**Background**

Owners of in-ground pools clean the floor, the walls and the waterline by hand every week, or drag a machine about on a cable. A consumer-goods maker wants a cordless tracked pool cleaner that one person can drop in, leave to work and lift out.

**Goals**

- Scrub and vacuum the floor, the walls and the waterline, at 10 m/min or more.
- Draw at least 11 m³/h through the debris container, and hold back particles of 200 µm and larger.
- Carry 1 kg of wet debris in at least 2.5 litres. The owner empties it from above, without turning the machine over.
- Run for 2 hours on a charge, at a mean draw of 58 W.
- Let the owner clear the suction path and renew the scrubbing surface without tools.
- Cost no more than 200 euros to make, for a shop price of about 700.

**Constraints**

- Volume: 30,000 a year.
- Size: within 430 mm long, 460 mm wide and 300 mm high, for the storage locker.
- Mass: no more than 9 kg dry.
- Lifting: by one hand, or by the hook of a standard 32 mm pool pole, with up to 10 kg of water still inside.
- Sealing: IP68 at a depth of 2.7 m.
- Environment: chlorinated or salted water at 5 to 35 °C, grit, and sun at the poolside.
- Supply: the maker's cordless range runs at 22.2 V nominal and shares one charger of 25.2 V, 2.5 A.
- Maker: a plastics moulder with a hand-assembly line. It has no moulds with unscrewing cores, and its assemblers work with screwdrivers and hand presses.

# The design

## What the pool asks

- Flow: 11 m³/h is 3.1 l/s.
- Depth: 1000 × 9.81 × 2.7 = 26.5 kPa on every seal.
- Lifting: (9 + 10) kg × 9.81 = 186 N through the handle.
- Energy: 58 W × 2 h = 116 Wh. Twelve 18650 cells, six in series and two in parallel, would give 22.2 V × 5.2 Ah = 115.4 Wh at 2.6 Ah each, just too little. Cells of 3.0 Ah give 22.2 V × 6.0 Ah = 133 Wh.
- Wall: the machine must weigh almost nothing under water, and something must press its tracks on.

## One jet for suction and grip

The pump draws water up through the belly and the basket, and throws it out of the top. Its reaction presses the tracks on the wall, so no second thruster is needed. At an estimated 18 m³/h (5 l/s) through the 2,650 mm² between propeller hub and tip, the jet leaves at 1.9 m/s: 1000 × 0.005 × 1.9 = 9.5 N. Two foam floats, 2.4 N of displaced water each, and a steel trim plate bring the underwater weight to an estimated 1.8 N.

## Fitting drives, battery and pump

| Choice | Taken | Alternative | Why it loses |
|---|---|---|---|
| Pump motor | Above the battery, on the centre line | Behind the battery | Adds the motor's 45 mm: 389 + 45 = 434 mm, over 430 |
| Travel motors | 48 mm behind the front axle, geared 4:1 to the wheels | On the front axle | Motor and brush axes would be 54 mm apart, but the brush alone has a radius of 54.6 mm |
| Brush drive | Gears from the front wheels | Its own motor | A fourth motor and another sealed shaft, against the 200 euros |
| Debris | Basket lifted out from above | Tray in the belly | The owner would have to turn the machine over |

The stack of battery, pump motor, propeller and grille ends at 246 mm, and the charging cap at 267 mm. The two gearmotors lie on one line: 2 × (82 + 37.5) = 239 mm with their shafts, which the width allows. One sealed box holds all three motors, the battery and the boards. The basket stands behind it.

## Tracks, brush and pump

| Axis | Needs | Gets |
|---|---|---|
| Each track | 10 m/min; about 0.64 N m goes to the brush | 22.5 rpm × 0.5125 m a turn = 11.5 m/min; 3.2 N m rated, 4.5 peak |
| Each brush half | About 0.3 N m (estimate) | 22.5 × 34/16 = 48 rpm |
| Pump | About 0.116 N m (estimate) | 0.12 N m rated |

After the brush's share, each track can pull (3.2 − 0.64) / 0.0816 = 31 N. On a wall, grip gives out long before torque.

The pinion has 16 teeth of module 2, the ring gear in the wheel 64. At 0.85 N m the tooth force is 0.85 / 0.016 = 53 N. Over 8 mm of face that is about 11 MPa at the root, low against acetal's fatigue strength of about 30 MPa. The pinion's stem runs in a stainless liner, which takes the side load off the gearmotor and its lip seals.

The brush turns the same way as the wheels. Its tips move at 0.27 m/s against 0.19 m/s of travel, so they scrub and throw dirt back toward the inlet. They reach 1.6 mm below the tracks, so the floor bends them. If a stone jams a half, the motor's current limit puts up to 4.5 / 0.0255 = 176 N on the module 1.5 teeth, about 50 MPa. That is the highest tooth stress in the machine, and repeated jams at it can crack acetal teeth: the brush drive needs a slip clutch or wider gears.

Wheels turn on acetal bushes over 12 × 1.5 mm stainless tube. If one wheel takes the full 186 N as the machine is set down, the lever to the track's middle is 25.6 mm: 186 × 25.6 / 116 mm³ = 41 MPa in the tube. The tube's 10 mm seat in the ABS wall carries the same moment and needs a test.

## Keeping the box dry

A 3 mm silicone cord lies in a 2.3 mm groove under a cover with 18 screws. Outside pressure closes this joint further. Each of the three shafts passes two 8 × 16 × 5 lip seals. All leads stay inside, and those to the battery and travel motors hang in loops, so the cover lifts 80 mm with its plugs in.

## Lifting it full

The load runs from the handle through eight ST3.5 screws into the shell's ledge, and through eight more into the chassis: 186 / 8 = 23 N each if shared evenly. A hook pulls at the front, so the front screws take more. A slot 136 mm wide behind the handle admits a hand or the hook. Flaps at the tail let the water out, and seven rollers carry the tail over the pool's edge.

## Materials and processes at 30,000 a year

Moulds pay at this volume, and they put gears, bosses and ribs into pieces that exist anyway.

| Pieces | Material | Process | What it asks of the shape |
|---|---|---|---|
| Shell, deck, lid, rims, wheel faces, side plates | ASA, for the sun | Injection moulding | Skins of 2.2 to 2.5 mm, draft |
| Chassis, rear panel, brush cores | ABS | Injection moulding with slides | Cross holes and studs along the slides |
| Sealed box and cover | PC-ABS | Injection moulding | Seal bosses formed by side slides |
| Wheels, gears, bushes, rollers | Acetal | Injection moulding | Hollowed hubs; one wheel for all four places |
| Motor mounts | PA6-GF30 | Injection moulding | Ribbed angle |
| Propeller | PP-GF30 | Injection moulding | Parting that winds along the blades |
| Basket and its lid | PP over polyester mesh | Moulded over the mesh | Frame laps the mesh by 3 mm |
| Tracks, brush mats | TPE | Injection moulding | Endless track; tapered fins |
| Stubs, sleeves, liners | 316 tube | Sawn or parted | Plain tube; liners with a knurl and a lead-in |
| Gasket, button membrane, intake flap | Silicone | Pressed | Flat parting |
| Floats | Closed-cell foam | Moulded | Draft |

The charging cap's M20 thread is tapped after moulding, since no unscrewing core is available. Motors, battery, seals, pump bearing, socket and fasteners are bought.

## Assembly and service

1. Fill the sealed box, close it and test it for leaks. Add propeller, flow guide and floats.
2. Press stubs, sleeves and brush liners into the chassis. Fit side plates, rear panel and trim plate.
3. Lower the box in. Press the pinion liners through the walls into it, which lines it up, and screw it down.
4. Fit brush, gears and basket, then the finished top.
5. Fit wheels, stretch the tracks on and snap in the wheel faces. Screw on the charging cap and twist in the grille.

The owner lifts out the basket, twists out the grille to reach the propeller, and unbuttons each brush mat from eight studs. The pump could start while fingers are in there, so before release it needs magnetic switches that cut it off whenever the grille or the lid is open. Their reach is to be tested: the grille stands over 30 mm from the nearest space inside the sealed box.

## Verdicts

| Target | Verdict |
|---|---|
| Floor, walls, waterline | To be tested; grip rests on the estimated 9.5 N and 1.8 N |
| 10 m/min | Met at the nominal 22.2 V: 11.5; to be tested near the end of a charge, when the voltage falls. By proportion 10 is reached at 22.2 × 10 / 11.5 = 19.3 V, so the pack must cut off above that, or the gearhead turn faster |
| 11 m³/h through the basket | To be tested; estimate 13 |
| 200 µm | Met for all that enters the basket: 180 µm mesh. Missed for the estimated 29 % that bypasses it: soft lips must close the seams to under 0.2 mm, and a flap must shut the deck's 3.5 mm wide air vent while the pump draws. More water then goes through the mesh, so the pump's torque and the jet have to be worked out again before release |
| 2.5 litres, emptied from above | Met: about 2.9 litres |
| 1 kg of wet debris | To be tested on the basket's latch |
| 2 h at 58 W | Met on paper with a new, full pack: 133 / 58 gives 138 min. Missed once age, cold and the charging diode's drop together take over 13 % of its capacity: the fade must be worked out, and may call for a larger pack. Cells of 2.6 Ah would stop at 119.4 min; those of 3.0 Ah cost more and charge longer, at least 6.0 / 2.5 = 2.4 h against 2.1 |
| No tools for suction path and scrubbing surface | Met, but safe access to the propeller is missed: the pump could start on the owner's fingers until the magnetic switches are worked out |
| 200 euros | Not costed; the geared brush, single pump and shared wheel moulding serve it, but moulds, bought parts and assembly time are still to be priced |
| 30,000 a year | To be tested: moulds suit the volume, but the assembly line's output is not proven |
| 430 × 460 × 300 mm | Met: 389 × 413 × 267 |
| 9 kg | Met: 7.3 specified; an estimate by piece nears 7.8, to be weighed |
| Lifting with 10 kg of water, by hand or hook | To be tested, with the lid's catch |
| IP68 at 2.7 m | To be tested |
| Chlorine, salt, sun, grit, 5 to 35 °C | To be tested, acetal in chlorine first. In the warmest water the pump motor nears 35 + 27 = 62 °C; the battery's own temperature isn't worked out yet |
| 22.2 V, shared charger | Met on voltage and current: 6 × 3.7 = 22.2 V, 6 × 4.2 = 25.2 V, 2.5 A through a 5 A socket. The charging diode's drop leaves the pack short of full: work out the lost run time, or put a FET in its place |
| Maker's limits | Met for the moulds: no unscrewing cores. Missed in small for assembly: besides screws and hand-press fits, three nuts need a spanner, and the sealed box needs epoxy and a poured gap filler. Question to the buyer: may the line have a spanner and dispensers for these? |

The model doesn't have the soft lips, the air vent's flap and the magnetic switches yet.

Still open:

- The pump draws from the open hull, with no duct. An estimated 29 % of its flow enters by the seams and bypasses the basket, until the seams are closed.
- The pump motor has only about 3 % of torque in hand, on an estimate. The pump needs a stronger motor or a flatter propeller.
- The brush is 279 mm wide, with a gap of about 10 mm in its middle. That strip, and those under and just inside the tracks, wait for another pass, so the steering must overlap its passes.
- Small air pockets remain at first and lighten the machine until they clear. At 1.8 N, 0.18 litres of air keeps it afloat: their volume must be worked out, and vents added if it comes near.

design.py (build123d, millimetres) builds the pieces and their assembly, and ends with product, the parts list, where each made piece names the folder of its shop programs. Its other words: bodies: what moves as one, the first standing still; joins: how the copies of a body hold; joints: a tree, each at 0 in the pose drawn; after: joints that move first; holds_by: the pair that keeps a setting, or hand, or load; stops: copies that meet at the end of a range; couples: gears, screws, belts and cables; followers: pushed along until they touch; rolls: how it runs on the floor; cables: drawn only; order: each copy with the way it comes from, and how far; show: about six seconds of the product at work; comes_out: pulls right out; along: threaded on before the wire is fixed; bends: pressed aside as the other moves; limbs: a latch, tab or flap that bends as part of its piece; yearly: how many are made in a year; spec: the ratings, loads, sizes and flows of such a product; drives: what moves each axis; tools: tool points with their payload. Part 1 of 4:

FILE: design.py
"""Cordless tracked pool cleaner: two track drives, a split front brush, a propeller pump and a top-loading basket."""

import functools
import math

from build123d import *


YEARLY = 30000
WALL = 2.5  # skin
DRAFT = 1.0
FINE = 0.6  # draft of ribs, bosses and bores
GAP = 0.5  # seams between covers
SIDES = (1, -1)  # left, right
SUB, KEEP = Mode.SUBTRACT, Mode.INTERSECT
# Tapping screws: diameter -> pilot hole, clearance hole, boss
FIX = {2.2: (1.75, 2.4, 4.6), 2.9: (2.3, 3.2, 6.2), 3.5: (2.8, 3.9, 7.4), 4.2: (3.35, 4.6, 8.8)}

# Tracks and wheels
WHEELBASE, AXLE_Z = 205, 89
AXLE_Y = WHEELBASE / 2
TRACK_X, TRACK_WIDTH, TRACK_R, TRACK_BAND = 182, 42, 79.5, 4
WHEEL_RIBS, RUN_TEETH = 35, 14
TRACK_FREE = WHEELBASE - 2.6  # between its bends: it is drawn free, and the wheels stretch it lengthwise
TRACK_TEETH, TRACK_PITCH = WHEEL_RIBS + 2 * RUN_TEETH, TRACK_FREE / RUN_TEETH
LUG_HIGH, LUG_ROOT, LUG_TIP, LUG_BEVEL = 5.5, 5.5, 2.6, 3
COG_HIGH, COG_ROOT, COG_TIP, COG_LONG = 3.5, 10.2, 8.6, 27  # the track's inner teeth
WHEEL_X, WHEEL_WEB, DRUM_R, DRUM_BORE, DRUM_OUT, DRUM_IN = 173.5, 3, 76, 73.3, 22.5, -5.5  # the wheel's origin is its web's inner face
HUB_R, HUB_IN, HUB_OUT, HUB_DISC_R, WHEEL_SPOKES = 11.5, -13, 21, 27.5, 8
FACE_X, FACE_R, FACE_FLAT_R, FACE_DEEP, FACE_WALL = 206.5, 77.6, 70, 10.5, 2.2
COG_FLANGE_R, COG_FLANGE_THICK = 79.2, 2.2  # a flange on the wheel and one on its face guide the track by its cogs, with 0.5 of play each
DRUM_LIP, DRUM_LIP_LONG, LIP_SPAN, FACE_BARBS, FACE_BARB_SPAN, FACE_RAMP = 1, 2.5, 24, 4, 20, 20  # the ramp lets a blade prise the face off
PETALS, PETAL_DEEP, DROP_DEEP, PETAL_TURN = 5, 9, 5, 41.5
PETAL = ((13.5, 0), (18, 6.5), (33, 16), (47, 19.5), (58, 17), (64.5, 12.5), (66, 0))  # half outlines, from the tip to the middle of the outer edge
PETAL_FLOOR = ((33, 0), (34.5, 6), (40, 12), (48, 15), (56, 13.5), (61.5, 10), (63, 0))
DROP = ((33, 0), (35, 1), (42, 2.2), (50, 4.6), (57, 7), (61, 7), (62, 0))
DROP_FLOOR = ((50, 0), (50.6, 0.8), (52, 1.5), (54.5, 2.6), (57.5, 3.8), (59.5, 4), (60, 0))
TUBE_WALL, TUBE_GRIP = 1.5, 0.06  # all that turns in the grit runs on stainless tube, pressed into the chassis
STUB_D, STUB_X, STUB_SEAT, STUB_LONG, STUB_POST_X = 12, 156.4, 10, 50, 170
STUB_END, END_WASHER = STUB_X - STUB_SEAT + STUB_LONG, (5.5, 18, 2)
BUSH_D, BUSH_BORE, BUSH_LONG, BUSH_FLANGE, BUSH_KEY = 16, 12.2, 10, 1.5, (2.8, 1.4, 2.2)  # one at each end of the hub; the key: wide, high, long
PLATE_X, PLATE_HIGH, PLATE_ARC, PLATE_BAND, PLATE_TIP, PLATE_DEEP, PLATE_DISH = 202.5, 157.5, 81.5, 11, 73, 5.5, 3.5
POST_Z, POST_X = (50, 112), 172

# Gears
DRIVE_MODULE, RING_TEETH, PINION_TEETH = 2, 64, 16
BRUSH_MODULE, HUB_TEETH, IDLER_TEETH, BRUSH_TEETH = 1.5, 34, 24, 16
GEAR_WIDE, RING_WIDE, BACKLASH, BRUSH_GEAR_X, PINION_X, JOURNAL_D, PEG_FLATS = 8, 10, 0.17, 151.5, 163.7, 14.7, 11
LINER_D, LINER_BOSS, BRUSH_LINER_LONG, PINION_LINER_X, PINION_LINER_LONG, PINION_BOSS_X, IDLER_SLEEVE_LONG = 18, 24, 7, 126, 37, 160, 8.3
LINER_LEAD, BRUSH_KNURL, PINION_KNURL = 0.5, (1.5, 6.5), (21, 33)  # a knurl: from and to, where the liner lies in the chassis
GEAR_SEAT_X = BRUSH_GEAR_X - 0.3
MOTOR_Y = -AXLE_Y + DRIVE_MODULE * (RING_TEETH - PINION_TEETH) / 2

# Brush
BRUSH_Y, BRUSH_Z, BRUSH_R, BRUSH_FLANGE_R = -143, 53, 54.6, 40  # on the fitted mat the fins reach 1.6 past the tracks' lugs, so that the floor bends them
BRUSH_X, BRUSH_LONG, FINS, FIN_ROOT, FIN_TIP, FIN_SLIT, FIN_PARTS = 4.7, 134.8, 24, 1.9, 1.1, 1.6, 4
CORE_R, CORE_BORE, BRUSH_PIN, BRUSH_PIN_LONG = 32.6, 28.5, 6, 40
CORE_VENTS, CORE_VENT_D = 6, 11
SKIN_THICK, SKIN_STRETCH, SKIN_SEAM, STUDS, STUD = 3, 0.9, 1.2, 4, (3, 8, 5)  # the stretch is on the radius; a stud: wide, long, high
SUPPORT_THICK, SUPPORT_R, SUPPORT_SCREWS = 3.6, 38, [(10, -70), (-10, -70)]
SUPPORT_KEEL, SUPPORT_FOOT, SUPPORT_HEEL_Y = 10.5, 16, -45
BRUSH_AWAY = math.hypot(BRUSH_Y + AXLE_Y, BRUSH_Z - AXLE_Z)
IDLER_AWAY, IDLER_TO_BRUSH = BRUSH_MODULE * (HUB_TEETH + IDLER_TEETH) / 2, BRUSH_MODULE * (IDLER_TEETH + BRUSH_TEETH) / 2
IDLER_ANGLE = math.degrees(math.atan2(BRUSH_Z - AXLE_Z, BRUSH_Y + AXLE_Y) + math.acos((IDLER_AWAY**2 + BRUSH_AWAY**2 - IDLER_TO_BRUSH**2) / (2 * IDLER_AWAY * BRUSH_AWAY)))
IDLER_Y, IDLER_Z = -AXLE_Y + IDLER_AWAY * math.cos(math.radians(IDLER_ANGLE)), AXLE_Z + IDLER_AWAY * math.sin(math.radians(IDLER_ANGLE))
IDLER_BOSS, FRAME_RIB_R = 17, 35.3

# Chassis and rear panel
TUB_WALL, BELLY_Z, SIDE_X, SIDE_IN, SIDE_THIN, RAIL_Z = 3, 20, 147, 143.3, 144.7, 12
RAIL_X, RAIL_R, SHELF_X, SHELF_R = 159, 82, 156, 76
LEG_FRONT_Z, LEG_REAR_Z, BULKHEAD_Y, BULKHEAD_Z = 116, 95, -117, 160
FACET = ((120, BELLY_Z), (160, 62))  # the slope that carries the drain flaps
TUB = [(BULKHEAD_Y, BULKHEAD_Z), (-116, 113), (-99, 93), (-88, 76), (-85, 54), (-84, BELLY_Z), *FACET, (160.6, 92), (178.7, 92)]
BULKHEAD = [(155.1, BULKHEAD_Z), (154.7, 187.9), (144.4, 192), (140.5, 201), (136.7, 204), (126.6, 204), (126.3, 209), (118.4, 209), (118.3, 210), (87.5, 210), (87.3, 212.5)]  # 0.5 clear of the shell, so that the pump draws through the basket
BULKHEAD_RIBS = (-100, -33, -6, 6, 33, 100)
INTAKE_Y, INTAKE_LONG, INTAKE_WIDE, INTAKE_TOP = 76, 176, 30, 46
DRAIN_X, DRAIN_LONG, DRAIN_SLOTS, DRAIN_PITCH, DRAIN_SLOT, DRAIN_Z = 76, 88, 6, 17.6, 9, (34, 63)
DRAIN_FIELD, DRAIN_FIELD_Z, DRAIN_FIELD_DEEP = (12, 128), (31, 66), 0.6  # a shallow recess round each row of slots
FLAP_THICK, FLAP_PEGS, FLAP_PEG_Y, DRAIN_PORT_Y = 1.5, (-36, 0, 36), 155.5, (138, 151.5)  # the flaps swing clear of the rollers
PANEL_R, PANEL_HALF, PANEL_Z, PANEL_FRONT, PANEL_TABS = 79, 144.2, 15.5, 98, (-126.5, 126.5)
PANEL_SCREWS = [(x, 113) for x in (-120, -42, 42, 120)]
ROLLER_D, ROLLER_WIDE, ROD_D, ROD_LONG = 15, 7, 3, 250
ROLLER_ROWS = {(175.8, 77): (-110, -27, 27, 110), (139, 22.5): (-86, 0, 86)}  # (y, z) of the rod: x of its rollers
SCRAPER_Y, SCRAPER_LONG, SCRAPER_Z = 104, 210, 3
SHELL_SCREWS = [(y, 133) for y in (-128, -77, 77, 128)]  # (y, z), reached through the holes in the wheels
BALLAST, BALLAST_Y, BALLAST_SCREWS = (150, 69, 4), -46, (-50, 50)  # a trim weight: with it and the floats the robot weighs 1.8 N under water, which its jet holds on a wall

# Hull: arches from the front lip to the tail, each (x, share of the wall by which its inside lies nearer the middle, y of the tail's foot, points (y, z))
HULL_HALF, HULL_FOOT, LIP, LIP_Z, LEG_X, SKIRT_Z = 159, 90, (-176, 139), 131, 147.5, 124
HULL_FLANK = [
    (162, 0, 185, [(-160, 165), (-140, 181), (-115, 188), (-60, 191), (12, 192), (70, 186), (115, 177), (148, 163), (168, 146), (178, 127)]),
    (146.5, 0.8, 185, [(-159, 169), (-138, 188), (-113, 196), (-60, 198), (12, 199), (70, 193), (115, 182), (148, 166), (168, 147), (178, 127)]),
    (144, 0.8, 182, [(-158, 172), (-136, 195), (-113, 204), (-60, 206), (12, 207), (70, 198), (115, 184), (148, 167), (167, 147), (177, 127)]),
    (138, 0.3, 182, [(-157, 174), (-135, 198), (-113, 208), (-60, 210), (12, 210), (70, 202), (115, 187), (148, 169), (167, 148), (177, 127)]),
]
HULL_MIDDLE = [
    (92, 0, 182, [(-156, 177), (-134, 201), (-112, 208), (-60, 210), (12, 210), (70, 206), (117, 194), (149, 175), (168, 150), (177, 127)]),
    (46, 0, 182, [(-156, 178), (-134, 202), (-112, 208), (-60, 210), (12, 210), (70, 207), (118, 198), (150, 178), (169, 151), (177, 127)]),
    (0, 0, 182, [(-156, 178), (-134, 202), (-112, 208), (-60, 210), (12, 210), (70, 207), (118, 199), (150, 179), (169, 151), (177, 127)]),
]
ARCH_STEPS = [0, 3.2, 6.2, 9, 14.2, 21.4, 27.2, 32, 35.8, 38.7, 41]
LEDGE_Z, LEDGE_X, SPLIT_Y, SPLIT_GAP = 213, 88, 12, 2
# Nose: z, half width and y of its front, half width and y of its back
NOSE = [(139.5, 114, -175, 122, -166), (166, 88, -170, 150, -155), (212, 110, -138, 131, -119)]
# Window, in the nose's upper face: depth, then height and half width of the sill, half width at the top, corner radius
WINDOW, WINDOW_HIGH = [(-4, -3, 82, 112, 19), (7, 9.5, 78, 102, 14)], 75
# Finger recess in the shell and scoop in the lid's tab: mouth and floor, each (y, z, half width) of the lower and the upper edge
RECESS = [((185, 102, 26), (185, 175, 78)), ((168, 113, 24), (157, 175, 64))]
SCOOP = [((182, 122, 38), (182, 175, 72)), ((172, 135, 30), (158, 175, 55))]
TAB_Z = 127.5
CATCH_Y, CATCH_Z, CATCH_WIDE, CATCH_HOOK, CATCH_RAMP, CATCH_SCREWS, CATCH_BENDS, BARB_WIDE = 158.4, 135.6, 60, 3.4, 8, [(20, 164), (-20, 164)], 4.6, 16
CATCH_PLAY, CATCH_HEAD = 0.3, 7  # the hook's root and the leaf's top, over CATCH_Z
# Plans run from the front round the left side to the tail; the right side is their mirror.
NECK = [(0, -133), (50, -133), (98, -131), (123, -115), (130, -85), (131, -40), (131, 12), (129, 65), (122, 109), (101, 141), (55, 157), (0, 161)]
OPENING = [(0, -141), (48, -139), (86, -132), (103, -114), (106, -82), (106, -40), (105, 12), (102, 62), (97, 102), (80, 132), (42, 144), (0, 147)]
RIM_FOOT = [(0, -163, 224), (58, -160, 223), (104, -152, 218), (131, -132, 213), (139, -96, 211), (139, -44, 211), (139, 12, 211), (138, 68, 205), (132, 117, 191), (110, 151, 175), (60, 167, 166), (0, 171, 166)]
RIM_TOP = [(0, -156, 252), (56, -153, 251), (99, -145, 248), (123, -125, 243), (130, -92, 239), (131, -43, 234), (131, 12, 230), (128, 67, 227), (122, 114, 223), (104, 148, 220), (57, 164, 218), (0, 168, 218)]
RIM_INNER_Z, RIM_EDGE, RIM_SPLIT = [251, 250, 247, 243, 239, 236, 234, 230, 227, 223, 221, 221], 4.5, 6
RIM_HEM = [(-170, 226), (-152, 218), (-135, 214), (-110, 211.5), (-60, 211), (12, 211), (68, 205), (115, 193), (148, 178), (165, 167), (180, 163)]
RIM_VENTS, RIM_VENT_D, RIM_RIBS = [(55, -148), (113, -107)], 4, (0, 28, 78)
HANDLE_SCREWS, RIM_SCREWS = {(105, -121.5): 27, (116, -94): 24, (118, -56): 20.5, (118, -4): 17.5}, {(117, 30): 15.5, (114, 75): 12, (101, 122): 8.3}  # with the depth of each hole
HANDLE_ROOT_R = 1.2
AIR_SLOT_X, AIR_SLOT_WIDE, AIR_SLOT_TOP = 112, 6, 229.5  # in the rear rim's end walls
RIM_DENT, RIM_DENT_Z, RIM_DISH = 48, 183, (31, 155, 219.3)
LID_SEAM = [(0, -80, 186), (90, -80, 186), (150, -50, 186), (159, 12, 186), (159, 62, 185), (152, 105, 180), (131, 141, 171), (96, 160, 160), (55, 168, 151), (0, 170, 150)]
# Crown (deck and lid top): y, z of the channel, its half width, then (x, z) of the ridge, of the crease and of the edge
CROWN = [
    (-146, 214, 66, (72, 214), (88, 212), (112, 208)), (-126, 232, 66, (72, 232), (88, 230), (112, 225)), (-100, 241, 66, (72, 241), (88, 239), (112, 232)),
    (-65, 243, 66, (72, 243), (88, 240), (112, 234)), (-25, 243, 66, (72, 244), (88, 239), (112, 233)), (12, 241, 65, (71, 243), (87, 238), (112, 232)),
    (40, 239, 57, (63, 240.5), (84, 236.5), (112, 230)), (68, 236, 41, (47, 237.5), (80, 234.5), (112, 228)), (108, 229, 30, (36, 230.5), (76, 228), (112, 224)),
    (152, 218.5, 26, (32, 220), (72, 220), (112, 217)),
]
CREASE_STEPS, CREASE_WIDE = [0.3, 0.3, 0.6, 1.8, 1.8, 1.8, 1.2, 0.4, 0.3, 0.3], 2.5  # the drop outside the crease, row by row
DISH_R, DISH = 300, ((-140, 216), (-108, 240))  # finger dish behind the handle: its radius and its floor line (y, z)
DECK_SCREWS, DECK_VENT = [(95, -92), (95, -6)], (-55, -109, 10, 3.5)
LID_GAP, LAP_WIDE, LAP_THICK, LAP_HALF = 0.2, 4, 2, 99  # the lid's seam, and the deck's lap under the lid's front edge: both keep the pump from drawing past the basket
HAND_SLOT, HANDLE_SEAM_Z = 68, 228.5  # half width of the way through, behind the handle
HANDLE_GRIP, HANDLE_FLOOR_Z, GRIP_SCREW = 74, 223, (68, -146)
HINGE_X, HINGE_Y, HINGE_Z, HINGE_PIN, LID_OPENS = 78, -32, 222, 4, 95
ARM_R, ARM_WIDE, ARM_THICK, ARM_FLANGE, ARM_HUB = 49, 11, 6, 2.5, 10.4
ARM_PAD_Y, ARM_PAD_Z, ARM_SCREW_Y, ARM_SCREWS = (21, 45), 224, 40, (-10, 10)

# Pump
PUMP_Y, GRILLE_R, DUCT_R, GRILLE_TOP, GRILLE_FOOT, BULGE_R = -11, 34, 31, 246, 230.5, 41
GRILLE_HEXAGONS, GRILLE_BAR, GRILLE_DEEP = (7.5, 21.5), 1.8, 9
GRILLE_TWIST, LUG_Z, GRILLE_LUG = 22, 235.5, (8, 2.5, 1.2)  # the grille's bayonet; a lug: wide, high, deep
PUMP_FACE_Z, PUMP_D, PUMP_LONG, PUMP_SHAFT, PUMP_BOLTS = 170, 45, 52, 36, 17
SCREW_SEAL_SEAT = (7.8, 1.15)  # across and deep, for a 4 x 1.5 O-ring under each motor screw
PROPELLER_Z, PROPELLER_R, BLADES, BLADE_SWEEP, BLADE_PITCH = 200, 30, 3, 84, 48
BLADE_FOIL = (0.8, 1.9, 2.4, 2.3, 1.9, 1.4, 0.8)  # a blade's thickness, at even steps from its leading edge to its tail
GUIDE_Z, GUIDE_MOUTH, GUIDE_LEG, GUIDE_SCREW_X = 144, 197, 12, 47

# Port and button
TOWER_X, TOWER_Y, TOWER_R = 61, -72, 22
CAP_Z, CAP_R, CAP_TOP_R, CAP_STEP, CAP_HIGH, CAP_ROOF, CAP_KNURLS, CAP_FLUTES = 242.4, 16, 13.5, 10.6, 22.6, 2.2, 36, 12
NECK_D, NECK_PITCH, NECK_Z, SOCKET_Z, SOCKET_D, SOCKET_LONG, SOCKET_FLATS, SOCKET_FLANGE = 20, 1.5, 234.5, 260, 16, 13, 30, 2.8
PORT_SEAL, PORT_SEAL_Z, LAND_D, CAP_BORE, CAP_THREAD = (21, 2), 246, 24.4, 24.8, 7.5  # the cap's O-ring lies in a groove below the thread, and is squeezed by a fifth
BUTTON_R, BUTTON_TOP, BUTTON_TRAVEL, COLLAR_R, COLLAR_Z = 12, 249.5, 1.5, 15, 238.5
TOWER_TOP, TOWER_ROOF, MEMBRANE_Z, MEMBRANE_R, WEB_R, PLUNGER_HOLE = 227, 223, 225.4, 14.4, 12.5, 11
RETAINER_BOLTS, RETAINER_THICK, RETAINER_POST = 18, 2.5, 1.6
BUTTON_SEAT = TOWER_TOP + RETAINER_THICK + 2 * RETAINER_POST
SWITCH_HIGH, SWITCH_GAP, PLUNGER_LONG, PLUNGER_PRELOAD = 5, 0.5, 1.5, 0.3  # the switch is a PTS645 of 5 mm: of the 1 mm of stroke that reaches it, it and the plunger take 0.45
SMALL_BOARD_D, SMALL_BOARD_HOLES, LIGHT_AT = 24, 8.5, (-2, 8.5)

# Sealed box and what is in it
BOX_WALL, BOX_Z, BOX_TOP, BOX_CORNER, FLANGE_WIDE, FLANGE_THICK = 3.5, 33, 130, 12, 11.5, 4
BOX = [(BOX_Z, 116, -78, 20.5), (78, 116.7, -79, 21.2), (104, 117.1, -96, 21.6), (BOX_TOP, 117.5, -97, 22)]  # z, half width, front, rear
COVER_TOP = BOX_TOP + BOX_WALL
COVER_SCREWS = [(x, y) for x in (-105, -63, -21, 21, 63, 105) for y in (-104, 29)] + [(s * 124.5, y) for s in SIDES for y in (-76, -33, 6)]
BOX_FEET = [(s * 100, y) for s in SIDES for y in (-60, 5)]
CORD_D, GROOVE_WIDE, GROOVE_DEEP, GROOVE_OUT = 3, 3.9, 2.3, 0.5
SHAFT_D, SHAFT_FLAT, SHAFT_KEY, SEAT_D, SEAL_THICK, SEAT_X, SEAT_DEEP, SEAT_NECK = 8, 3, 15, 16, 5, 115.5, 15.5, 13.2  # seats take two 8 x 16 x 5 seals, and the pump's a 688 bearing too
MOTOR_X, MOTOR_D, MOTOR_LONG, MOTOR_SHAFT, MOTOR_PILOT, MOTOR_BOLTS = 104, 36, 82, 37.5, 22, 14
MOUNT_THICK, MOUNT_Z, MOUNT_SCREWS = 4, 47, [(82, -29.5), (97, -29.5)]
BATTERY, BATTERY_Y, CELL_D, PAD_THICK = (112, 38, 68), -4.5, 19, 3
BATTERY_Z = BOX_Z + BOX_WALL + PAD_THICK - 0.8  # the pad is squeezed by a quarter
CLAMP_WIDE, CLAMP_SCREW_X = 28, 69
BOARD, BOARD_Y, BOARD_Z, BOARD_THICK = (190, 48), -64, 122.5, 1.6
SMALL_BOARD_Z = MEMBRANE_Z - PLUNGER_LONG - PLUNGER_PRELOAD - SWITCH_GAP - SWITCH_HIGH - BOARD_THICK
BOARD_HOLES = [(x, y) for x in (-90, 0, 90) for y in (-19, 19)]
PLUGS = {"electrodes": -76, "charge": -62, "battery": -46.5, "pump": 46, "button": 76}  # x along the board's rear edge
MOTOR_PLUG_X, SMALL_PLUG_Y = 10, -6.5
ELECTRODES, ELECTRODE_D, ELECTRODE_Z = [(-62, -8), (-75, -8)], 3, 125
FLOAT, FLOAT_X, FLOAT_Y, FLOAT_Z, FLOAT_PEGS = (53, 84, 60), 114.5, -14, 137, (-32, 32)

# Basket
BASKET_Z, BASKET_WALL, BASKET_CORNER, BASKET_FLOOR = 36, 2.2, 14, (119, 43, 128)  # half width, front and rear of the floor
BASKET_LEAN = (1.0, 1.0, 6.5)  # sides, front, rear
BASKET_TOP, BASKET_TILT, BASKET_LID = (91, 180), -16, (254, 117)  # middle (y, z) and slope of its rim
MESH_THICK, BAR, LID_BAR = 0.3, 7, 14
INLET_TOP, STRIP_Y, STRIP_SCREWS, GRIP_SPAN, GRIP_HIGH = 52, 51, (-76, 0, 76), 118, 28
FLAP_LAP, FLAP_RIBS, FLAP_RIB_PITCH, FLAP_RIB_Y = 6, 10, 20, 64
LID_HOOKS, LATCH_BEAM = [(-76, -1, 3), (76, -1, 3), (0, 1, 2)], 90  # x, front or rear, bite: two stiff tongues and a latch
HOOK_WIDE, HOLDER_X, HOLDER_Y, HOLDER_PLAY = 22, 120, (62, 98), 0.8


def lean(length, degrees=FINE):
    return length * math.tan(math.radians(degrees))


def polygon(points):
    return Face(Wire.make_polygon(points))


def half_section(points):
    """Points (r, z) to be revolved about z."""
    return polygon([(r, 0, z) for r, z in points])


def side_view(points, x=0):
    return polygon([(x, y, z) for y, z in points])


def front_view(points, y=0):
    """The left half (x, z) and its mirror."""
    return polygon([(x, y, z) for x, z in points] + [(-x, y, z) for x, z in points[::-1]])


def rounded(x0, x1, y0, y1, radius, z=0):
    face = polygon([(x0, y0, z), (x1, y0, z), (x1, y1, z), (x0, y1, z)])
    return face.fillet_2d(radius, face.vertices()) if radius else face


def ruled(*faces):
    return Solid.make_loft([f.outer_wire() for f in faces], ruled=True)


def block(x0, x1, y0, y1, z0, z1):
    return Solid.make_box(abs(x1 - x0), abs(y1 - y0), abs(z1 - z0), Plane((min(x0, x1), min(y0, y1), min(z0, z1))))


def rib(x0, x1, y0, y1, root, tip, radius=0, draft=FINE):
    """A drafted block with that plan at its root; a negative draft widens it."""
    (x0, x1), (y0, y1), d = sorted((x0, x1)), sorted((y0, y1)), lean(abs(tip - root), draft)
    return ruled(rounded(x0, x1, y0, y1, radius, root), rounded(x0 + d, x1 - d, y0 + d, y1 - d, radius and radius - d, tip))


def peg(d, root, tip, draft=FINE):
    """A drafted round of diameter d at its root, along z; a negative draft widens it."""
    plane, long = Plane((0, 0, root), z_dir=(0, 0, tip - root)), abs(tip - root)
    return Solid.make_cone(d / 2, d / 2 - lean(long, draft), long, plane) if draft else Solid.make_cylinder(d / 2, long, plane)


def boss(screw, seat, root):
    """A screw boss from its seat to the wall that carries it."""
    return peg(FIX[screw][2], seat, root, -FINE)


def pilot(screw, seat, end):
    """Its pilot hole, with a lead-in."""
    r, way = FIX[screw][0] / 2, math.copysign(1, end - seat)
    return Solid.revolve(half_section([(0, seat), (r + 0.5, seat), (r, seat + 0.5 * way), (r - lean(abs(end - seat), 0.55), end), (0, end)]), 360, Axis.Z)


def clearance(screw, z0, z1):
    return peg(FIX[screw][1], z0, z1, 0)


def both_sides(points):
    return [(side * x, *rest) for side in SIDES for x, *rest in points]


def outward(side, x, y, z, turn=0):
    """A place whose z points out of the left or the right side; turn counts from the tail upward."""
    return Plane((side * x, y, z), x_dir=(0, math.cos(math.radians(turn)), math.sin(math.radians(turn))), z_dir=(side, 0, 0)).location


def upside_down(x, y, z):
    return Location((x, y, z), (180, 0, 0))


def gear(module, teeth, z=0, inner=False, grow=0):
    """A 20 degree involute wheel with a tooth on +x; inner gives the room inside a ring gear, with a gap there; grow gives draft."""
    pitch, pressure = module * teeth / 2, math.radians(20)
    base = pitch * math.cos(pressure)
    root, tip = (r + grow for r in ((pitch - 0.7 * module, pitch + 1.25 * module) if inner else (pitch - 1.25 * module, pitch + module)))
    involute = lambda a: math.tan(a) - a
    thick = math.pi * module / 4 + (1 if inner else -1) * BACKLASH * module / 4 + grow
    half = lambda r: thick / pitch + involute(pressure) - involute(math.acos(min(base / r, 1)))
    at = lambda r, a: Vector(r * math.cos(a), r * math.sin(a), z)
    start, step, edges = max(root, base), 2 * math.pi / teeth, []
    flank = [start, (start + tip) / 2, tip]
    for a in (k * step for k in range(teeth)):
        edges += [Edge.make_three_point_arc(*(at(r, a + way * half(r)) for r in flank)) for way in (-1, 1)]
        edges += [Edge.make_line(at(tip, a - half(tip)), at(tip, a + half(tip))), Edge.make_line(at(root, a + half(root)), at(root, a + step - half(root)))]
        edges += [Edge.make_line(at(root, a + way * half(root)), at(start, a + way * half(root))) for way in (-1, 1) if start > root]
    return Face(Wire(edges))


def meshed(turn, teeth, toward, other_teeth):
    """The turn of a wheel that meshes with one turned by turn, and lies toward that angle from it."""
    return toward + 180 + (180 + (toward - turn) * teeth) / other_teeth


def keyed_bore(floor, mouth):
    """The seat for an 8 mm shaft with its two flats, with a lead-in."""
    seat = peg(SHAFT_D + 0.04, floor, mouth, -FINE) & rib(-SHAFT_FLAT - 0.02, SHAFT_FLAT + 0.02, -SHAFT_D, SHAFT_D, floor, mouth, draft=-FINE)
    return [seat, peg(SHAFT_D + 1.3, mouth, mouth + math.copysign(1, floor - mouth), 45)]


def sector(points, span):
    """Points (r, z) revolved through that angle, half to each side of +x."""
    return Rot(0, 0, -span / 2) * Solid.revolve(half_section(points), span, Axis.Z)


def foot(half, y0, y1, top):
    """A screw pad on a piece that is drawn along x: it thins toward its ends."""
    return Solid.extrude(front_view([(half, top), (half, top - 2.8), (0.5, top - 2.8 - lean(half))], y0), (0, y1 - y0, 0)) & Solid.extrude(rounded(-half, half, y0, y1, 2.5, top), (0, 0, -4))


def hexagon(radius, z, turn=0):
    return polygon([(radius * math.cos(math.radians(60 * k + turn)), radius * math.sin(math.radians(60 * k + turn)), z) for k in range(6)])


def offset_line(points, by):
    """An open run of points, moved square to itself, to its left."""
    run = [Vector(*p) for p in points]
    lefts = [Vector(-w.Y, w.X) for w in ((b - a).normalized() for a, b in zip(run, run[1:]))]
    pairs = zip([lefts[0], *lefts], [*lefts, lefts[-1]])
    return [tuple(p + (a + b) * (by / (1 + a.dot(b))))[:2] for p, (a, b) in zip(run, pairs)]


# The skin. Each body takes an inset: 0 gives its outside, WALL the room within.


def mirrored(points):
    return [*points, *((-p[0], *p[1:]) for p in points[-2:0:-1])]


def ring(points):
    return Edge.make_spline(mirrored(points), periodic=True, parameters=list(range(2 * len(points) - 1)))


def plan_wire(points):
    """The same curve as a left and a right half."""
    curve = ring(points).geom_adaptor()
    left = Edge.make_spline(points, [Vector(curve.DN(t, 1)) for t in (0, len(points) - 1)], parameters=list(range(len(points))), scale=False)
    return Wire([left, left.mirror(Plane.YZ)])


def inward(points, by):
    """The points of a half plan, moved in square to it; by may differ from point to point."""
    run = [Vector(*p[:2]) for p in mirrored(points)]
    ways = [((run[k + 1] - run[k]).normalized() + (run[k] - run[k - 1]).normalized()).normalized() for k in range(len(points))]
    return [(p[0] - b * w.Y, p[1] + b * w.X) for p, w, b in zip(points, ways, by if isinstance(by, list) else [by] * len(points))]


@functools.cache
def tower(name, inset, z0, z1, draft=DRAFT):
    """The neck or the rim's opening, drawn up with draft; it has its size at the ledge."""
    plan = {"neck": NECK, "opening": OPENING}[name]
    return Solid.make_loft([plan_wire([(x, y, z) for x, y in inward(plan, inset + lean(z - LEDGE_Z, draft))]) for z in (z0, z1)], ruled=True)


def arch(row, side, inset):
    x, share, tail, points = row
    x, foot = side * (x - share * inset), HULL_FOOT - 2 * inset
    run = offset_line([(LIP[0] - 5, HULL_FOOT), LIP, *points, (tail, HULL_FOOT)], -inset)
    top = [(x, *p) for p in run[1:-1]]
    front, rear = (x, run[0][0], foot), (x, run[-1][0], foot)
    return Wire([Edge.make_line(front, top[0]), Edge.make_spline(top, parameters=ARCH_STEPS), Edge.make_line(top[-1], rear), Edge.make_line(rear, front)])


@functools.cache
def hull(inset):
    middle = [HULL_FLANK[-1], *HULL_MIDDLE]
    centre = Solid.make_loft([*(arch(r, 1, inset) for r in middle), *(arch(r, -1, inset) for r in middle[-2::-1])])
    flanks = [Solid.make_loft([arch(r, side, inset) for r in HULL_FLANK], ruled=True) for side in SIDES]
    return centre.fuse(*flanks, glue=True) & Solid.extrude(front_view([(hull_side(z) - inset, z) for z in (70, 230)], -250), (0, 500, 0))


def hull_side(z):
    return HULL_HALF - lean(z - 150, DRAFT)


def nose(inset):
    def section(row, slope, drop):
        z, half, front, back_half, back = row
        front, back, half, back_half, z = front + inset * slope, back + inset * slope, half - inset / 2, back_half - inset, z - drop
        corner, end = Vector(half, front, z), Vector(back_half, back, z)
        left = [corner - Vector(8, 0, 0), corner, corner + (end - corner).normalized() * 6, end, end + Vector(-6, 14, 0)]
        right = [Vector(-p.X, p.Y, z) for p in left]
        edges = [e for run in (left, right) for e in (Edge.make_bezier(*run[:3]), Edge.make_line(*run[2:4]), Edge.make_line(*run[3:]))]
        return Wire([Edge.make_line(right[0], left[0]), *edges[:3], Edge.make_line(left[-1], right[-1]), *edges[3:]])
    return Solid.make_loft([section(*a) for a in zip(NOSE, (1, 1.05, 0.55), (inset, 0.4 * inset, inset))], ruled=True)


def window(inset):
    """The funnel of the front window; its outside runs on into the room behind."""
    (z0, _, y0, *_), (z1, _, y1, *_) = NOSE[1:]
    face = Plane((0, y0, z0), x_dir=(1, 0, 0), z_dir=(0, z0 - z1, y1 - y0))
    def section(depth, sill, half, top_half, radius):
        sill, half, top_half = sill - 1.5 * inset, half + 0.8 * inset, top_half + 1.2 * inset
        outline = polygon([(x, y, -depth) for x, y in ((-half, sill), (half, sill), (top_half, WINDOW_HIGH), (-top_half, WINDOW_HIGH))])
        return face * outline.fillet_2d(radius + inset, outline.vertices().sort_by(Axis.Y)[:2])
    mouth, throat = WINDOW
    return ruled(section(*mouth), section(*(b + (b - a) * (0 if inset else 0.05) for a, b in zip(mouth, throat))))


def pocket(rows, inset):
    """A recess in the tail, from its mouth to its floor."""
    def section(low, high, deeper):
        (y0, z0, half0), (y1, z1, half1) = low, high
        y0, y1, z0, half0, half1 = y0 - deeper, y1 - deeper, z0 - 0.8 * inset, half0 + 0.6 * inset, half1 + 1.3 * inset
        outline = polygon([(-half0, y0, z0), (half0, y0, z0), (half1, y1, z1), (-half1, y1, z1)])
        return outline.fillet_2d(6 + inset, outline.vertices().sort_by(Axis.Z)[:2])
    return ruled(section(*rows[0], -inset), section(*rows[1], 0.9 * inset))


def beyond_split(way, gap, draft):
    """All ahead of (-1) or behind (1) the split between the deck and the lid, from so far off its middle; a positive draft leans its face toward the tail."""
    face = [(SPLIT_Y + way * gap + lean(z - LEDGE_Z, draft), z) for z in (100, 290)]
    return Solid.extrude(side_view([*face, (way * 290, 290), (way * 290, 100)], -290), (580, 0, 0))


@functools.cache
def lid_bay(gap):
    """What the lid takes out of the hull: a bowl through its seam, behind the split; gap shrinks it to the lid's own share."""
    rings = [plan_wire([(x, y, z) for x, y in inward(LID_SEAM, [0.85 * (p[2] - z) + gap for p in LID_SEAM])]) for z in (132, 280)]
    return Solid.make_loft(rings, ruled=True) & beyond_split(1, SPLIT_GAP / 2 - (0 if gap > 0 else GAP), -FINE)


@functools.cache
def shell_body(inset):
    return hull(inset).fuse(nose(inset), tower("neck", inset, 160 - inset, LEDGE_Z - inset)).cut(window(inset), pocket(RECESS, inset))


@functools.cache
def crown(inset):
    """Deck and lid top as one body, standing on the ledge."""
    def section(step, y, z, half, ridge, crease, edge):
        y += inset * 0.5 * (y < -110)
        rest = [ridge, crease, (crease[0] + CREASE_WIDE - 0.3 * inset, crease[1] - 0.5 - step), (edge[0], edge[1] - step / 2)]
        left = [(half + 0.2 * inset, y, z - 1 - inset), *((x + 0.1 * inset, y, h - inset) for x, h in rest), (rest[-1][0], y, 190)]
        run = [*left, *((-x, y, h) for x, y, h in left[::-1])]
        return Wire([Edge.make_three_point_arc(run[-1], (0, y, z - inset), run[0]), *(Edge.make_line(a, b) for a, b in zip(run, run[1:]))])
    (y0, z0), (y1, z1) = DISH
    slope = Plane((0, y0, z0), x_dir=(1, 0, 0), z_dir=(0, y1 - y0, z1 - z0))
    dish = slope * Pos(0, -DISH_R) * peg(2 * (DISH_R + inset), -30, 60, 0)
    return (Solid.make_loft([section(step, *row) for step, row in zip(CREASE_STEPS, CROWN)]) & tower("opening", GAP + inset, 200 - inset, 260)).cut(dish)


@functools.cache
def lid_body(inset):
    return hull(inset).cut(pocket(SCOOP, inset)).fuse(tower("neck", inset, 150 - inset, LEDGE_Z - inset), crown(inset))


@functools.cache
def lid_share(gap):
    """The bay and the finger recess, less the seam."""
    return lid_bay(gap).fuse(pocket(RECESS, -gap) & block(-99, 99, 140, 200, TAB_Z, 170))


@functools.cache
def band(inset, front):
    """The front or the rear half of the rim, before its hem and its inner edge are trimmed."""
    guides = [ring(RIM_FOOT), ring(RIM_TOP), ring([(*p, z) for p, z in zip(OPENING, RIM_INNER_Z)])]
    stations, up = 2 * len(OPENING) - 2, Vector(0, 0, 1)
    def section(station):
        foot, top, inner = (Vector(g.geom_adaptor().Value(station % stations)) for g in guides)
        way = Vector(inner.X - top.X, inner.Y - top.Y).normalized()
        slope = (top - foot).dot(way) / (top.Z - foot.Z)
        rise, over = (way * slope + up).normalized(), (inner - top).normalized()
        top += way * inset * (math.hypot(1, slope) - slope) - up * inset
        low = top - (way * slope + up) * (top.Z - foot.Z + 9 + inset)
        far = top + over * ((inner - top).dot(over) + 4 + inset)
        edge = RIM_EDGE - 0.7 * inset
        run = [top + over * edge, far, Vector(far.X, far.Y, low.Z), low, top - rise * edge]
        return Wire([Edge.make_bezier(run[-1], top, run[0]), *(Edge.make_line(a, b) for a, b in zip(run, run[1:]))])
    first, last = (-RIM_SPLIT, RIM_SPLIT) if front else (RIM_SPLIT, stations - RIM_SPLIT)
    body = Solid.make_loft([section(first + k / 2) for k in range(-1, 2 * (last - first) + 2)])
    way = -1 if front else 1
    return body & beyond_split(way, SPLIT_GAP / 2 + inset, way * FINE)


def under_hem():
    hem = Edge.make_spline([(-250, *p) for p in RIM_HEM])
    corners = [hem @ 1, (-250, 260, RIM_HEM[-1][1]), (-250, 260, 100), (-250, -260, 100), (-250, -260, RIM_HEM[0][1]), hem @ 0]
    return Solid.extrude(Face(Wire([hem, *(Edge.make_line(a, b) for a, b in zip(corners, corners[1:]))])), (500, 0, 0))


@functools.cache
def under_rim():
    """All that lies below the rim's hem, or on the neck's side of it."""
    return under_hem().fuse(tower("neck", -0.8, 120, LEDGE_Z))


def rim_room(inset, front):
    return band(inset, front).cut(tower("opening", -inset, 130, 270, -FINE))


def rim(front, screw, screws, ribs=()):
    """Half of the rim: a channel, open below, with its bosses. The front half carries the robot: its inner wall has a round root."""
    room = rim_room(WALL, front)
    if front:
        room = room.fillet(HANDLE_ROOT_R, room.edges().filter_by(lambda e: 200 < e.length < 300).sort_by(Axis.Z)[-2:])
    with BuildPart() as part:
        add(band(0, front))
        add([tower("opening", 0, 125, 275, -FINE), under_rim()], mode=SUB)
        bosses = [Pos(*p) * boss(screw, LEDGE_Z - 1, 255) for p in both_sides(screws)]
        add(room.cut(*bosses, *ribs), mode=SUB)
        add([Pos(side * x, y) * pilot(screw, LEDGE_Z, LEDGE_Z + depth) for (x, y), depth in screws.items() for side in SIDES], mode=SUB)
    return part.part


def under_skirt():
    """All that lies below the shell's lower edge."""
    edge = [(-260, LEG_FRONT_Z), (-155, LEG_FRONT_Z), (-140, SKIRT_Z), (135, SKIRT_Z), (152, LEG_REAR_Z), (260, LEG_REAR_Z), (260, 0), (-260, 0)]
    brush_bay = front_view([(LEG_X + 1, 60), (LEG_X, LIP_Z)], -260)
    return Solid.extrude(side_view(edge, -250), (500, 0, 0)).fuse(Solid.extrude(brush_bay, (0, 100, 0)))


def hatch():
    """The opening in the shell's ledge, under the deck."""
    return block(-LEDGE_X, LEDGE_X, -135, 30, LEDGE_Z - WALL - 4, 260)


def make_shell():
    with BuildPart() as part:
        add(shell_body(0))
        add([shell_body(WALL), lid_bay(0), under_skirt(), hatch()], mode=SUB)
        for screw, places in ((3.5, HANDLE_SCREWS), (2.9, DECK_SCREWS)):
            with Locations(*both_sides(places)):
                add(clearance(screw, LEDGE_Z - 2 * WALL, LEDGE_Z + 1), mode=SUB)
        with Locations(*(outward(side, HULL_HALF, y, z) for side in SIDES for y, z in SHELL_SCREWS)):
            add(clearance(3.5, -5, 5), mode=SUB)
        add(barb_notch(), mode=SUB)
    return part.part


def barb_notch():
    """Lets the lid's barb through the floor of the recess."""
    return rib(-BARB_WIDE / 2 - 1, BARB_WIDE / 2 + 1, CATCH_Y, CATCH_Y + 9, CATCH_Z - 3.5, CATCH_Z + 15, draft=-2)


def basket_holders():
    """Two ribs under the lid that keep the basket on its seat, against its buoyancy and the stream"""
    below = rim_plane() * block(-200, 200, -100, 100, -50, BASKET_WALL + HOLDER_PLAY)
    return [rib(x - 1.1, x + 1.1, *HOLDER_Y, LEDGE_Z - 1, 175).cut(below) for x in both_sides_x([HOLDER_X])]


def make_lid():
    with BuildPart() as part:
        add(lid_body(0))
        seats, (front, rear) = both_sides([(HINGE_X + x, ARM_SCREW_Y) for x in ARM_SCREWS]), ARM_PAD_Y
        frames = [rib(x - 0.7, x + 0.7, front + 1, rear + 4, ARM_PAD_Z, 250, draft=-FINE) for x, _ in seats]  # the arms' pads bear on these ribs, 18 ahead of their screws
        frames += [rib(x + ARM_SCREWS[0], x + ARM_SCREWS[1], y - 0.7, y + 0.7, ARM_PAD_Z, 250, draft=-FINE) for x in both_sides_x([HINGE_X]) for y in (front + 2, ARM_SCREW_Y)]
        add(lid_body(WALL).cut(*(Pos(*p) * boss(2.9, ARM_PAD_Z, 250) for p in seats), *frames, *basket_holders()), mode=SUB)
        add(lid_share(LID_GAP), mode=KEEP)
        with Locations((0, PUMP_Y)):
            add(peg(2 * BULGE_R + SPLIT_GAP + 1, 225, 260, 0), mode=SUB)
        with Locations(*seats):
            add(pilot(2.9, ARM_PAD_Z, ARM_PAD_Z + 7.3), mode=SUB)
        with Locations(*both_sides(RIM_SCREWS)):
            add(clearance(2.9, LEDGE_Z - 2 * WALL, LEDGE_Z + 1), mode=SUB)
        barb = [(0.4, 0.2), (0.4, -0.7), (2, -2.5), (12.6, -2.5), (12.6, 0.3)]
        extrude(side_view([(CATCH_Y + y, CATCH_Z + z) for y, z in barb]), BARB_WIDE / 2, both=True)
    return part.part


def make_lid_catch():
    """A leaf that stands on the chassis' tail and snaps over the lid's barb; its origin is the foot of its rear face.
    Its hook holds the lid against the water in the lifted hull; the barb leaves it when a finger pulls the lid's tab back and up."""
    hook, half = CATCH_Z - LEG_REAR_Z, CATCH_WIDE / 2
    root, top = hook + CATCH_PLAY, hook + CATCH_HEAD
    leaf = [(-1.95, 0), (0.45, 0), (0, root), (-0.2, top), (-1.5, top)]
    nose = [(0, root), (CATCH_HOOK, root + lean(CATCH_HOOK, CATCH_RAMP)), (CATCH_HOOK, hook + 1.5), (-0.2, top)]
    with BuildPart() as part:
        extrude(side_view(leaf), half, both=True)
        add(rib(-half, half, -9, 9, 0, top + 0.5), mode=KEEP)
        extrude(side_view(nose), BARB_WIDE / 2, both=True)
        extrude(rounded(-half - 4, half + 4, -5, 10, 2), 3, dir=(0, 0, 1))
        with Locations(*((x, y - CATCH_Y) for x, y in CATCH_SCREWS)):
            add(clearance(2.9, 0, 3), mode=SUB)
    return part.part


def hinge_bores(side):
    """The pin's seat in both lugs, and its way in through the deck's side wall."""
    return [outward(side, HINGE_X, HINGE_Y, HINGE_Z) * p for p in (peg(HINGE_PIN - 0.06, -11, 11, 0), peg(HINGE_PIN + 3, 11, 40, -DRAFT))]


def grille_lug():
    """One of the deck's two lugs, about the pump's axis."""
    wide, high, deep = GRILLE_LUG
    return Rot(0, 0, -GRILLE_TWIST / 2) * sector([(GRILLE_R - deep, LUG_Z), (GRILLE_R + 1, LUG_Z), (GRILLE_R + 1, LUG_Z + high), (GRILLE_R - deep, LUG_Z + high)], math.degrees(wide / GRILLE_R))


def deck_plan(more=0):
    return beyond_split(-1, SPLIT_GAP / 2 - more, -FINE).fuse(Pos(0, PUMP_Y) * peg(2 * (BULGE_R + more), 200, 260, 0)) & block(-150, 150, -160, 50, LEDGE_Z, 255)


def lap_plan():
    """Where the deck reaches under the lid; it leaves room for the hinge arms, and for the basket to come out."""
    arms = [block(x - ARM_THICK / 2 - 1, x + ARM_THICK / 2 + 1, SPLIT_Y + 1, 60, 200, 260) for x in both_sides_x([HINGE_X])]
    return (deck_plan(SPLIT_GAP + LAP_WIDE) & block(-LAP_HALF, LAP_HALF, SPLIT_Y - 4.5, PUMP_Y + BULGE_R - 0.5, 200, 260)).cut(*arms)


def hand_slot(grow):
    """The way through for fingers or a pole's hook, from the dish down into the window; its back wall stands over the bulkhead."""
    return rib(-HAND_SLOT - grow, HAND_SLOT + grow, -180, BULKHEAD_Y + 0.4 + grow, LEDGE_Z - 1, 255, 8 + grow, -FINE)


def make_deck():
    inner = [Pos(*p) * boss(2.9, LEDGE_Z - 1, 250) for p in both_sides(DECK_SCREWS)] + [Pos(0, PUMP_Y) * peg(2 * GRILLE_R + 5, LUG_Z - 0.5, 250, -FINE), hand_slot(2.3)]
    inner.append(rib(-110, 110, BULKHEAD_Y + 0.7, BULKHEAD_Y + 2.3, LEDGE_Z - 1, 250, draft=-FINE))  # closes the suction side above the bulkhead
    inner.append(Pos(-TOWER_X, TOWER_Y) * peg(2 * CAP_R + 8, CAP_Z - 3.4, 250, -30))  # under the cap's seat
    stop_z = HINGE_Z + ARM_WIDE / 2 / math.cos(math.radians(LID_OPENS - 90)) + lean(8 - HINGE_Y, LID_OPENS - 90)
    for x in both_sides_x([HINGE_X]):
        inner += [rib(x + s * (ARM_HUB / 2 + 0.5), x + s * (ARM_HUB / 2 + 3.5), HINGE_Y - 6, HINGE_Y + 6, HINGE_Z - 6, 250, draft=-FINE) for s in SIDES]
        inner += [rib(x + s * (ARM_HUB / 2 + 0.8), x + s * (ARM_HUB / 2 + 2.6), HINGE_Y + 5, 7, stop_z + 0.5, 250, draft=-FINE) for s in SIDES]  # they tie the lugs to the stop
        inner.append(rib(x * 0.88, x * 1.4, 6, 8, stop_z, 250, draft=-FINE))  # the lid's stop, out to the side wall
    with BuildPart() as part:
        add(crown(0))
        add(crown(WALL).cut(*inner), mode=SUB)
        add(deck_plan(), mode=KEEP)
        add((crown(WALL / 2) & lap_plan() & deck_plan()).fuse(crown(WALL + LID_GAP) & lap_plan()).cut(crown(WALL + LID_GAP + LAP_THICK)))
        add(hand_slot(0), mode=SUB)
        with Locations(*both_sides(DECK_SCREWS)):
            add(pilot(2.9, LEDGE_Z, LEDGE_Z + 20), mode=SUB)
        add([bore for side in SIDES for bore in hinge_bores(side)], mode=SUB)
        with Locations((0, PUMP_Y)):
            add(peg(2 * GRILLE_R + 0.4, 230, 260, -FINE), mode=SUB)
            with PolarLocations(0, 2):
                add(grille_lug())
        with Locations((TOWER_X, TOWER_Y)):
            add(Solid.revolve(half_section([(0, COLLAR_Z), (COLLAR_R, COLLAR_Z), (COLLAR_R + 0.3, 241), (COLLAR_R - 0.5, 243.8), (0, 243.8)]), 360, Axis.Z))
            add(peg(2 * BUTTON_R + 1.2, COLLAR_Z - 1, 250, -FINE), mode=SUB)
        with Locations((-TOWER_X, TOWER_Y)):
            add([peg(LAND_D + 2, 235, 250, 0), peg(2 * CAP_R + 4, CAP_Z - 1.2, 250, -30)], mode=SUB)
        with BuildSketch(Plane.XY.offset(230)), Locations(DECK_VENT[:2]):
            SlotOverall(*DECK_VENT[2:])
        extrude(amount=20, mode=SUB)
    return part.part


def grip_notch():
    """What the handle's inner wall leaves to its grip."""
    return rib(-HANDLE_GRIP - 0.3, HANDLE_GRIP + 0.3, -147, -125, HANDLE_SEAM_Z, 205, draft=-FINE)

def make_handle():
    seat = HANDLE_FLOOR_Z + WALL  # the grip bears on the ribs and the bosses; the ribs beside it tie the walls down to the hem
    ribs = [rib(x - 0.7, x + 0.7, -170, -125, seat if abs(x) < HANDLE_GRIP else LEDGE_Z, 255, draft=-FINE) for x in sorted({s * x for s in SIDES for x in RIM_RIBS})]
    with BuildPart() as part:
        add(rim(True, 3.5, HANDLE_SCREWS, ribs))
        add(grip_notch(), mode=SUB)
        with Locations(*both_sides(RIM_VENTS)):
            add(peg(RIM_VENT_D, 235, 260, 0), mode=SUB)
        add([Pos(*p) * boss(2.9, seat, 255) & band(WALL / 2, True) for p in both_sides([GRIP_SCREW])])
        with Locations(*both_sides([GRIP_SCREW])):
            add(pilot(2.9, seat, seat + 21), mode=SUB)
    return part.part


def make_handle_grip():
    """Closes the handle from below, where the fingers bear."""
    top, opening = HANDLE_SEAM_Z - 0.2, lambda inset: tower("opening", -inset, 130, 270, -FINE)
    with BuildPart() as part:
        add(band(WALL + 0.3, True) & rib(-HANDLE_GRIP, HANDLE_GRIP, -180, -110, HANDLE_FLOOR_Z, top))
        add(opening(0), mode=SUB)
        fillet(part.edges().group_by(Axis.Z)[0].filter_by(lambda e: e.center().Y > GRIP_SCREW[1] and abs(e.center().X) < GRIP_SCREW[0]), WALL - 0.2)
        add(block(-99, 99, -190, -100, HANDLE_FLOOR_Z + WALL, 240).cut(tower("opening", -WALL, 130, 270, FINE)), mode=SUB)
        with Locations(*both_sides([GRIP_SCREW])):
            add(clearance(2.9, HANDLE_FLOOR_Z, HANDLE_FLOOR_Z + WALL), mode=SUB)
    return part.part


def rim_dent():
    """The thumb rest in the rim's tail."""
    outline = lambda y, grow: front_view([(RIM_DENT + 8 + grow, 160), (RIM_DENT + grow, RIM_DENT_Z + grow)], y)
    return ruled(outline(162, -3), outline(174, 3)).cut(band(1.2, False))


def air_slots():
    """Let the air out of the rear rim's highest points, into the split."""
    return [rib(x - AIR_SLOT_WIDE / 2, x + AIR_SLOT_WIDE / 2, SPLIT_Y - 1, SPLIT_Y + 7, LEDGE_Z - 3, AIR_SLOT_TOP, draft=3.5) for x in both_sides_x([AIR_SLOT_X])]


def make_rear_rim():
    half, y, z = RIM_DISH
    with BuildPart() as part:
        add(rim(False, 2.9, RIM_SCREWS))
        add([rib(-half + 3, half - 3, 135, y - 2, z, z + 4, 4, -45), rim_dent(), *air_slots()], mode=SUB)
    return part.part


def make_hinge_arm():
    """A swan neck of I section about the hinge pin, which lies along x."""
    outer, (front, rear), pad_z = ARM_R + ARM_WIDE, (y - HINGE_Y for y in ARM_PAD_Y), ARM_PAD_Z - HINGE_Z
    with BuildPart() as part:
        with BuildSketch(Plane.YZ) as neck:
            Circle(outer)
            Circle(ARM_R, mode=SUB)
            add(rounded(-ARM_WIDE / 2, outer, -outer, pad_z - 1, 0), mode=KEEP)
            add(rounded(-ARM_WIDE / 2, ARM_WIDE / 2, -ARM_R - 1, 0, 0))
            fillet(neck.vertices().sort_by_distance((ARM_WIDE / 2, -ARM_R, 0))[0], 3)
        extrude(amount=ARM_THICK / 2, both=True)
        web = offset(neck.sketch, -ARM_FLANGE, mode=Mode.PRIVATE)
        for side in SIDES:
            extrude(web.moved(Pos(side * ARM_FLANGE / 2, 0, 0)), ARM_THICK, dir=(side, 0, 0), mode=SUB)
        with Locations(*(outward(side, 0, 0, 0) for side in SIDES)):
            add(peg(ARM_WIDE + 0.6, 0, ARM_HUB / 2))
        with Locations(outward(1, 0, 0, 0)):
            add(peg(HINGE_PIN + 0.2, -ARM_HUB, ARM_HUB, 0), mode=SUB)
        add(foot(ARM_SCREWS[1] + 5, front, rear, pad_z))
        extrude(side_view([(outer - 1.5, pad_z - 1), (rear - 1, pad_z - 1), (rear - 1, pad_z - 4), (outer - 4.5, -18), (outer - 1.5, -8)]), ARM_FLANGE / 2, both=True)  # a gusset
        with Locations(*((x, ARM_SCREW_Y - HINGE_Y) for x in ARM_SCREWS)):
            add(clearance(2.9, pad_z - 4, pad_z + 1), mode=SUB)
    return part.part


def bayonet():
    """A groove in the grille's ring: up from its foot, and then clockwise past a detent of 0.3."""
    wide, high, deep = GRILLE_LUG
    middle, z = GRILLE_R * math.sin(math.radians(GRILLE_TWIST / 2)), LUG_Z - GRILLE_FOOT
    way_in = block(20, 40, middle - wide / 2 - 0.6, middle + wide / 2 + 0.6, -1, z + high)
    track = block(20, 40, -middle - wide / 2 - 0.1, middle + wide / 2 + 0.6, z - 0.2, z + high)
    detent = Pos(GRILLE_R - deep - 0.7, -middle + wide / 2 + 0.9) * peg(2, z - 1, z + high + 1, 0)
    return way_in.fuse(track).cut(peg(2 * (GRILLE_R - deep - 0.25), -2, 20, 0), detent)


def make_grille():
    """It twists out from above, so that the propeller can be cleared; the jet's swirl turns it toward its stop."""
    top = GRILLE_TOP - GRILLE_FOOT
    with BuildPart() as part:
        revolve(half_section([(DUCT_R + 0.2, 0), (GRILLE_R + 0.1, 0), (GRILLE_R - 0.1, top), (DUCT_R, top)]), Axis.Z)
        fillet(part.edges().group_by(Axis.Z)[-1], 1.1)
        for radius in GRILLE_HEXAGONS:
            bar = lambda way: ruled(hexagon(radius + way * GRILLE_BAR / 2, top - 0.5, 30), hexagon(radius + way * (GRILLE_BAR / 2 - 0.15), top - GRILLE_DEEP, 30))
            add(bar(1).cut(bar(-1)))
        with PolarLocations(0, 6, 30):
            add(rib(GRILLE_HEXAGONS[0], DUCT_R + 1.5, -GRILLE_BAR / 2, GRILLE_BAR / 2, top - 0.5, top - GRILLE_DEEP))
        with PolarLocations(0, 2):
            add(bayonet(), mode=SUB)
    return part.part


def make_port_cap(thread_d=NECK_D):
    """Its skirt runs on the socket's O-ring; the M20 x 1.5 thread above it is smaller than the ring, and never meets it."""
    bore, skirt, root, tapping = CAP_BORE / 2, CAP_R - 0.9, thread_d / 2, (NECK_D - NECK_PITCH) / 2
    with BuildPart() as part:
        revolve(half_section([(bore + 0.5, 0), (skirt, 0), (skirt - 0.2, CAP_STEP + 1), (CAP_TOP_R - 0.3, CAP_STEP + 2.5), (CAP_TOP_R - 0.6, CAP_HIGH - 0.8), (CAP_TOP_R - 1.4, CAP_HIGH),
                              (0, CAP_HIGH), (0, CAP_HIGH - CAP_ROOF), (tapping - 0.1, CAP_HIGH - CAP_ROOF), (tapping - 0.07, CAP_STEP + CAP_THREAD + 0.1), (root - (0.07 if root < NECK_D / 2 else 0), CAP_STEP + CAP_THREAD), (root, CAP_STEP), (bore - 0.08, CAP_STEP), (bore + 0.02, 1.5)]), Axis.Z)
        with PolarLocations(skirt - 0.1, CAP_KNURLS):
            add(peg(1.9, 0, CAP_STEP, DRAFT))
        with PolarLocations(CAP_TOP_R - 1, CAP_FLUTES):
            add(peg(2.8, CAP_STEP + 1, CAP_HIGH - 1.5, DRAFT))
        revolve(half_section([(1, CAP_HIGH - 1), (3.2, CAP_HIGH - 1), (2.8, CAP_HIGH + 2), (1.3, CAP_HIGH + 2)]), Axis.Z)
    return part.part


def make_button():
    """Translucent, for the status light. Its origin is the top of its flange, which moves between the two retainers, so that its stroke hangs on the tower alone; its stem presses the membrane by 0.3."""
    top, foot = BUTTON_TOP - BUTTON_SEAT, BUTTON_TRAVEL - 2 * RETAINER_POST
    stem = MEMBRANE_Z + 2.7 - PLUNGER_PRELOAD - BUTTON_SEAT
    with BuildPart() as part:
        revolve(half_section([(0, top), (BUTTON_R - 0.2, top), (BUTTON_R, 0), (BUTTON_R + 2, 0), (BUTTON_R + 1.9, foot), (BUTTON_R - 2, foot),
                              (BUTTON_R - 2.2, top - 2.2), (1.9, top - 2.2), (1.7, stem), (0, stem)]), Axis.Z)
        fillet(part.edges().filter_by(GeomType.CIRCLE).group_by(Axis.Z)[-1], 2.2)
    return part.part


def make_membrane():
    """Its web lies on the tower's roof, so that the water bears only on the plunger's hole. It is drawn free; its rim is squeezed by a fifth."""
    with BuildPart() as part:
        revolve(half_section([(0, -PLUNGER_LONG), (2.5, -PLUNGER_LONG), (2.7, 0), (MEMBRANE_R, 0), (MEMBRANE_R, 2), (WEB_R, 2), (WEB_R - 0.5, 0.8), (3, 0.8), (2.7, 2.7), (0, 2.7)]), Axis.Z)
    return part.part


def make_retainer():
    """Two stand post to post: the lower squeezes the membrane's rim, and the button's flange moves between them."""
    with BuildPart() as part:
        add(peg(2 * TOWER_R, 0, RETAINER_THICK, DRAFT))
        add(peg(2 * WEB_R, 0, RETAINER_THICK, -DRAFT), mode=SUB)
        with PolarLocations(RETAINER_BOLTS, 3):
            add(peg(FIX[2.9][2], RETAINER_THICK, RETAINER_THICK + RETAINER_POST, DRAFT))
            add(peg(FIX[2.9][1], 0, RETAINER_THICK + RETAINER_POST, -DRAFT), mode=SUB)
    return part.part


# Running gear


def track_places(shift):
    """Places on the track's inner face, a pitch apart, with x pointing outward."""
    places, bend = [], WHEEL_RIBS / 2
    for k in range(TRACK_TEETH):
        half, step = divmod((k + shift + bend / 2) % TRACK_TEETH, bend + RUN_TEETH)
        angle, back = min(step, bend) * 360 / WHEEL_RIBS - 90, max(step - bend, 0) * TRACK_PITCH
        places.append(Rot(0, 0, 180 * half) * Pos(TRACK_FREE / 2 - back, 0) * Rot(0, 0, angle) * Pos(TRACK_R, 0))
    return places
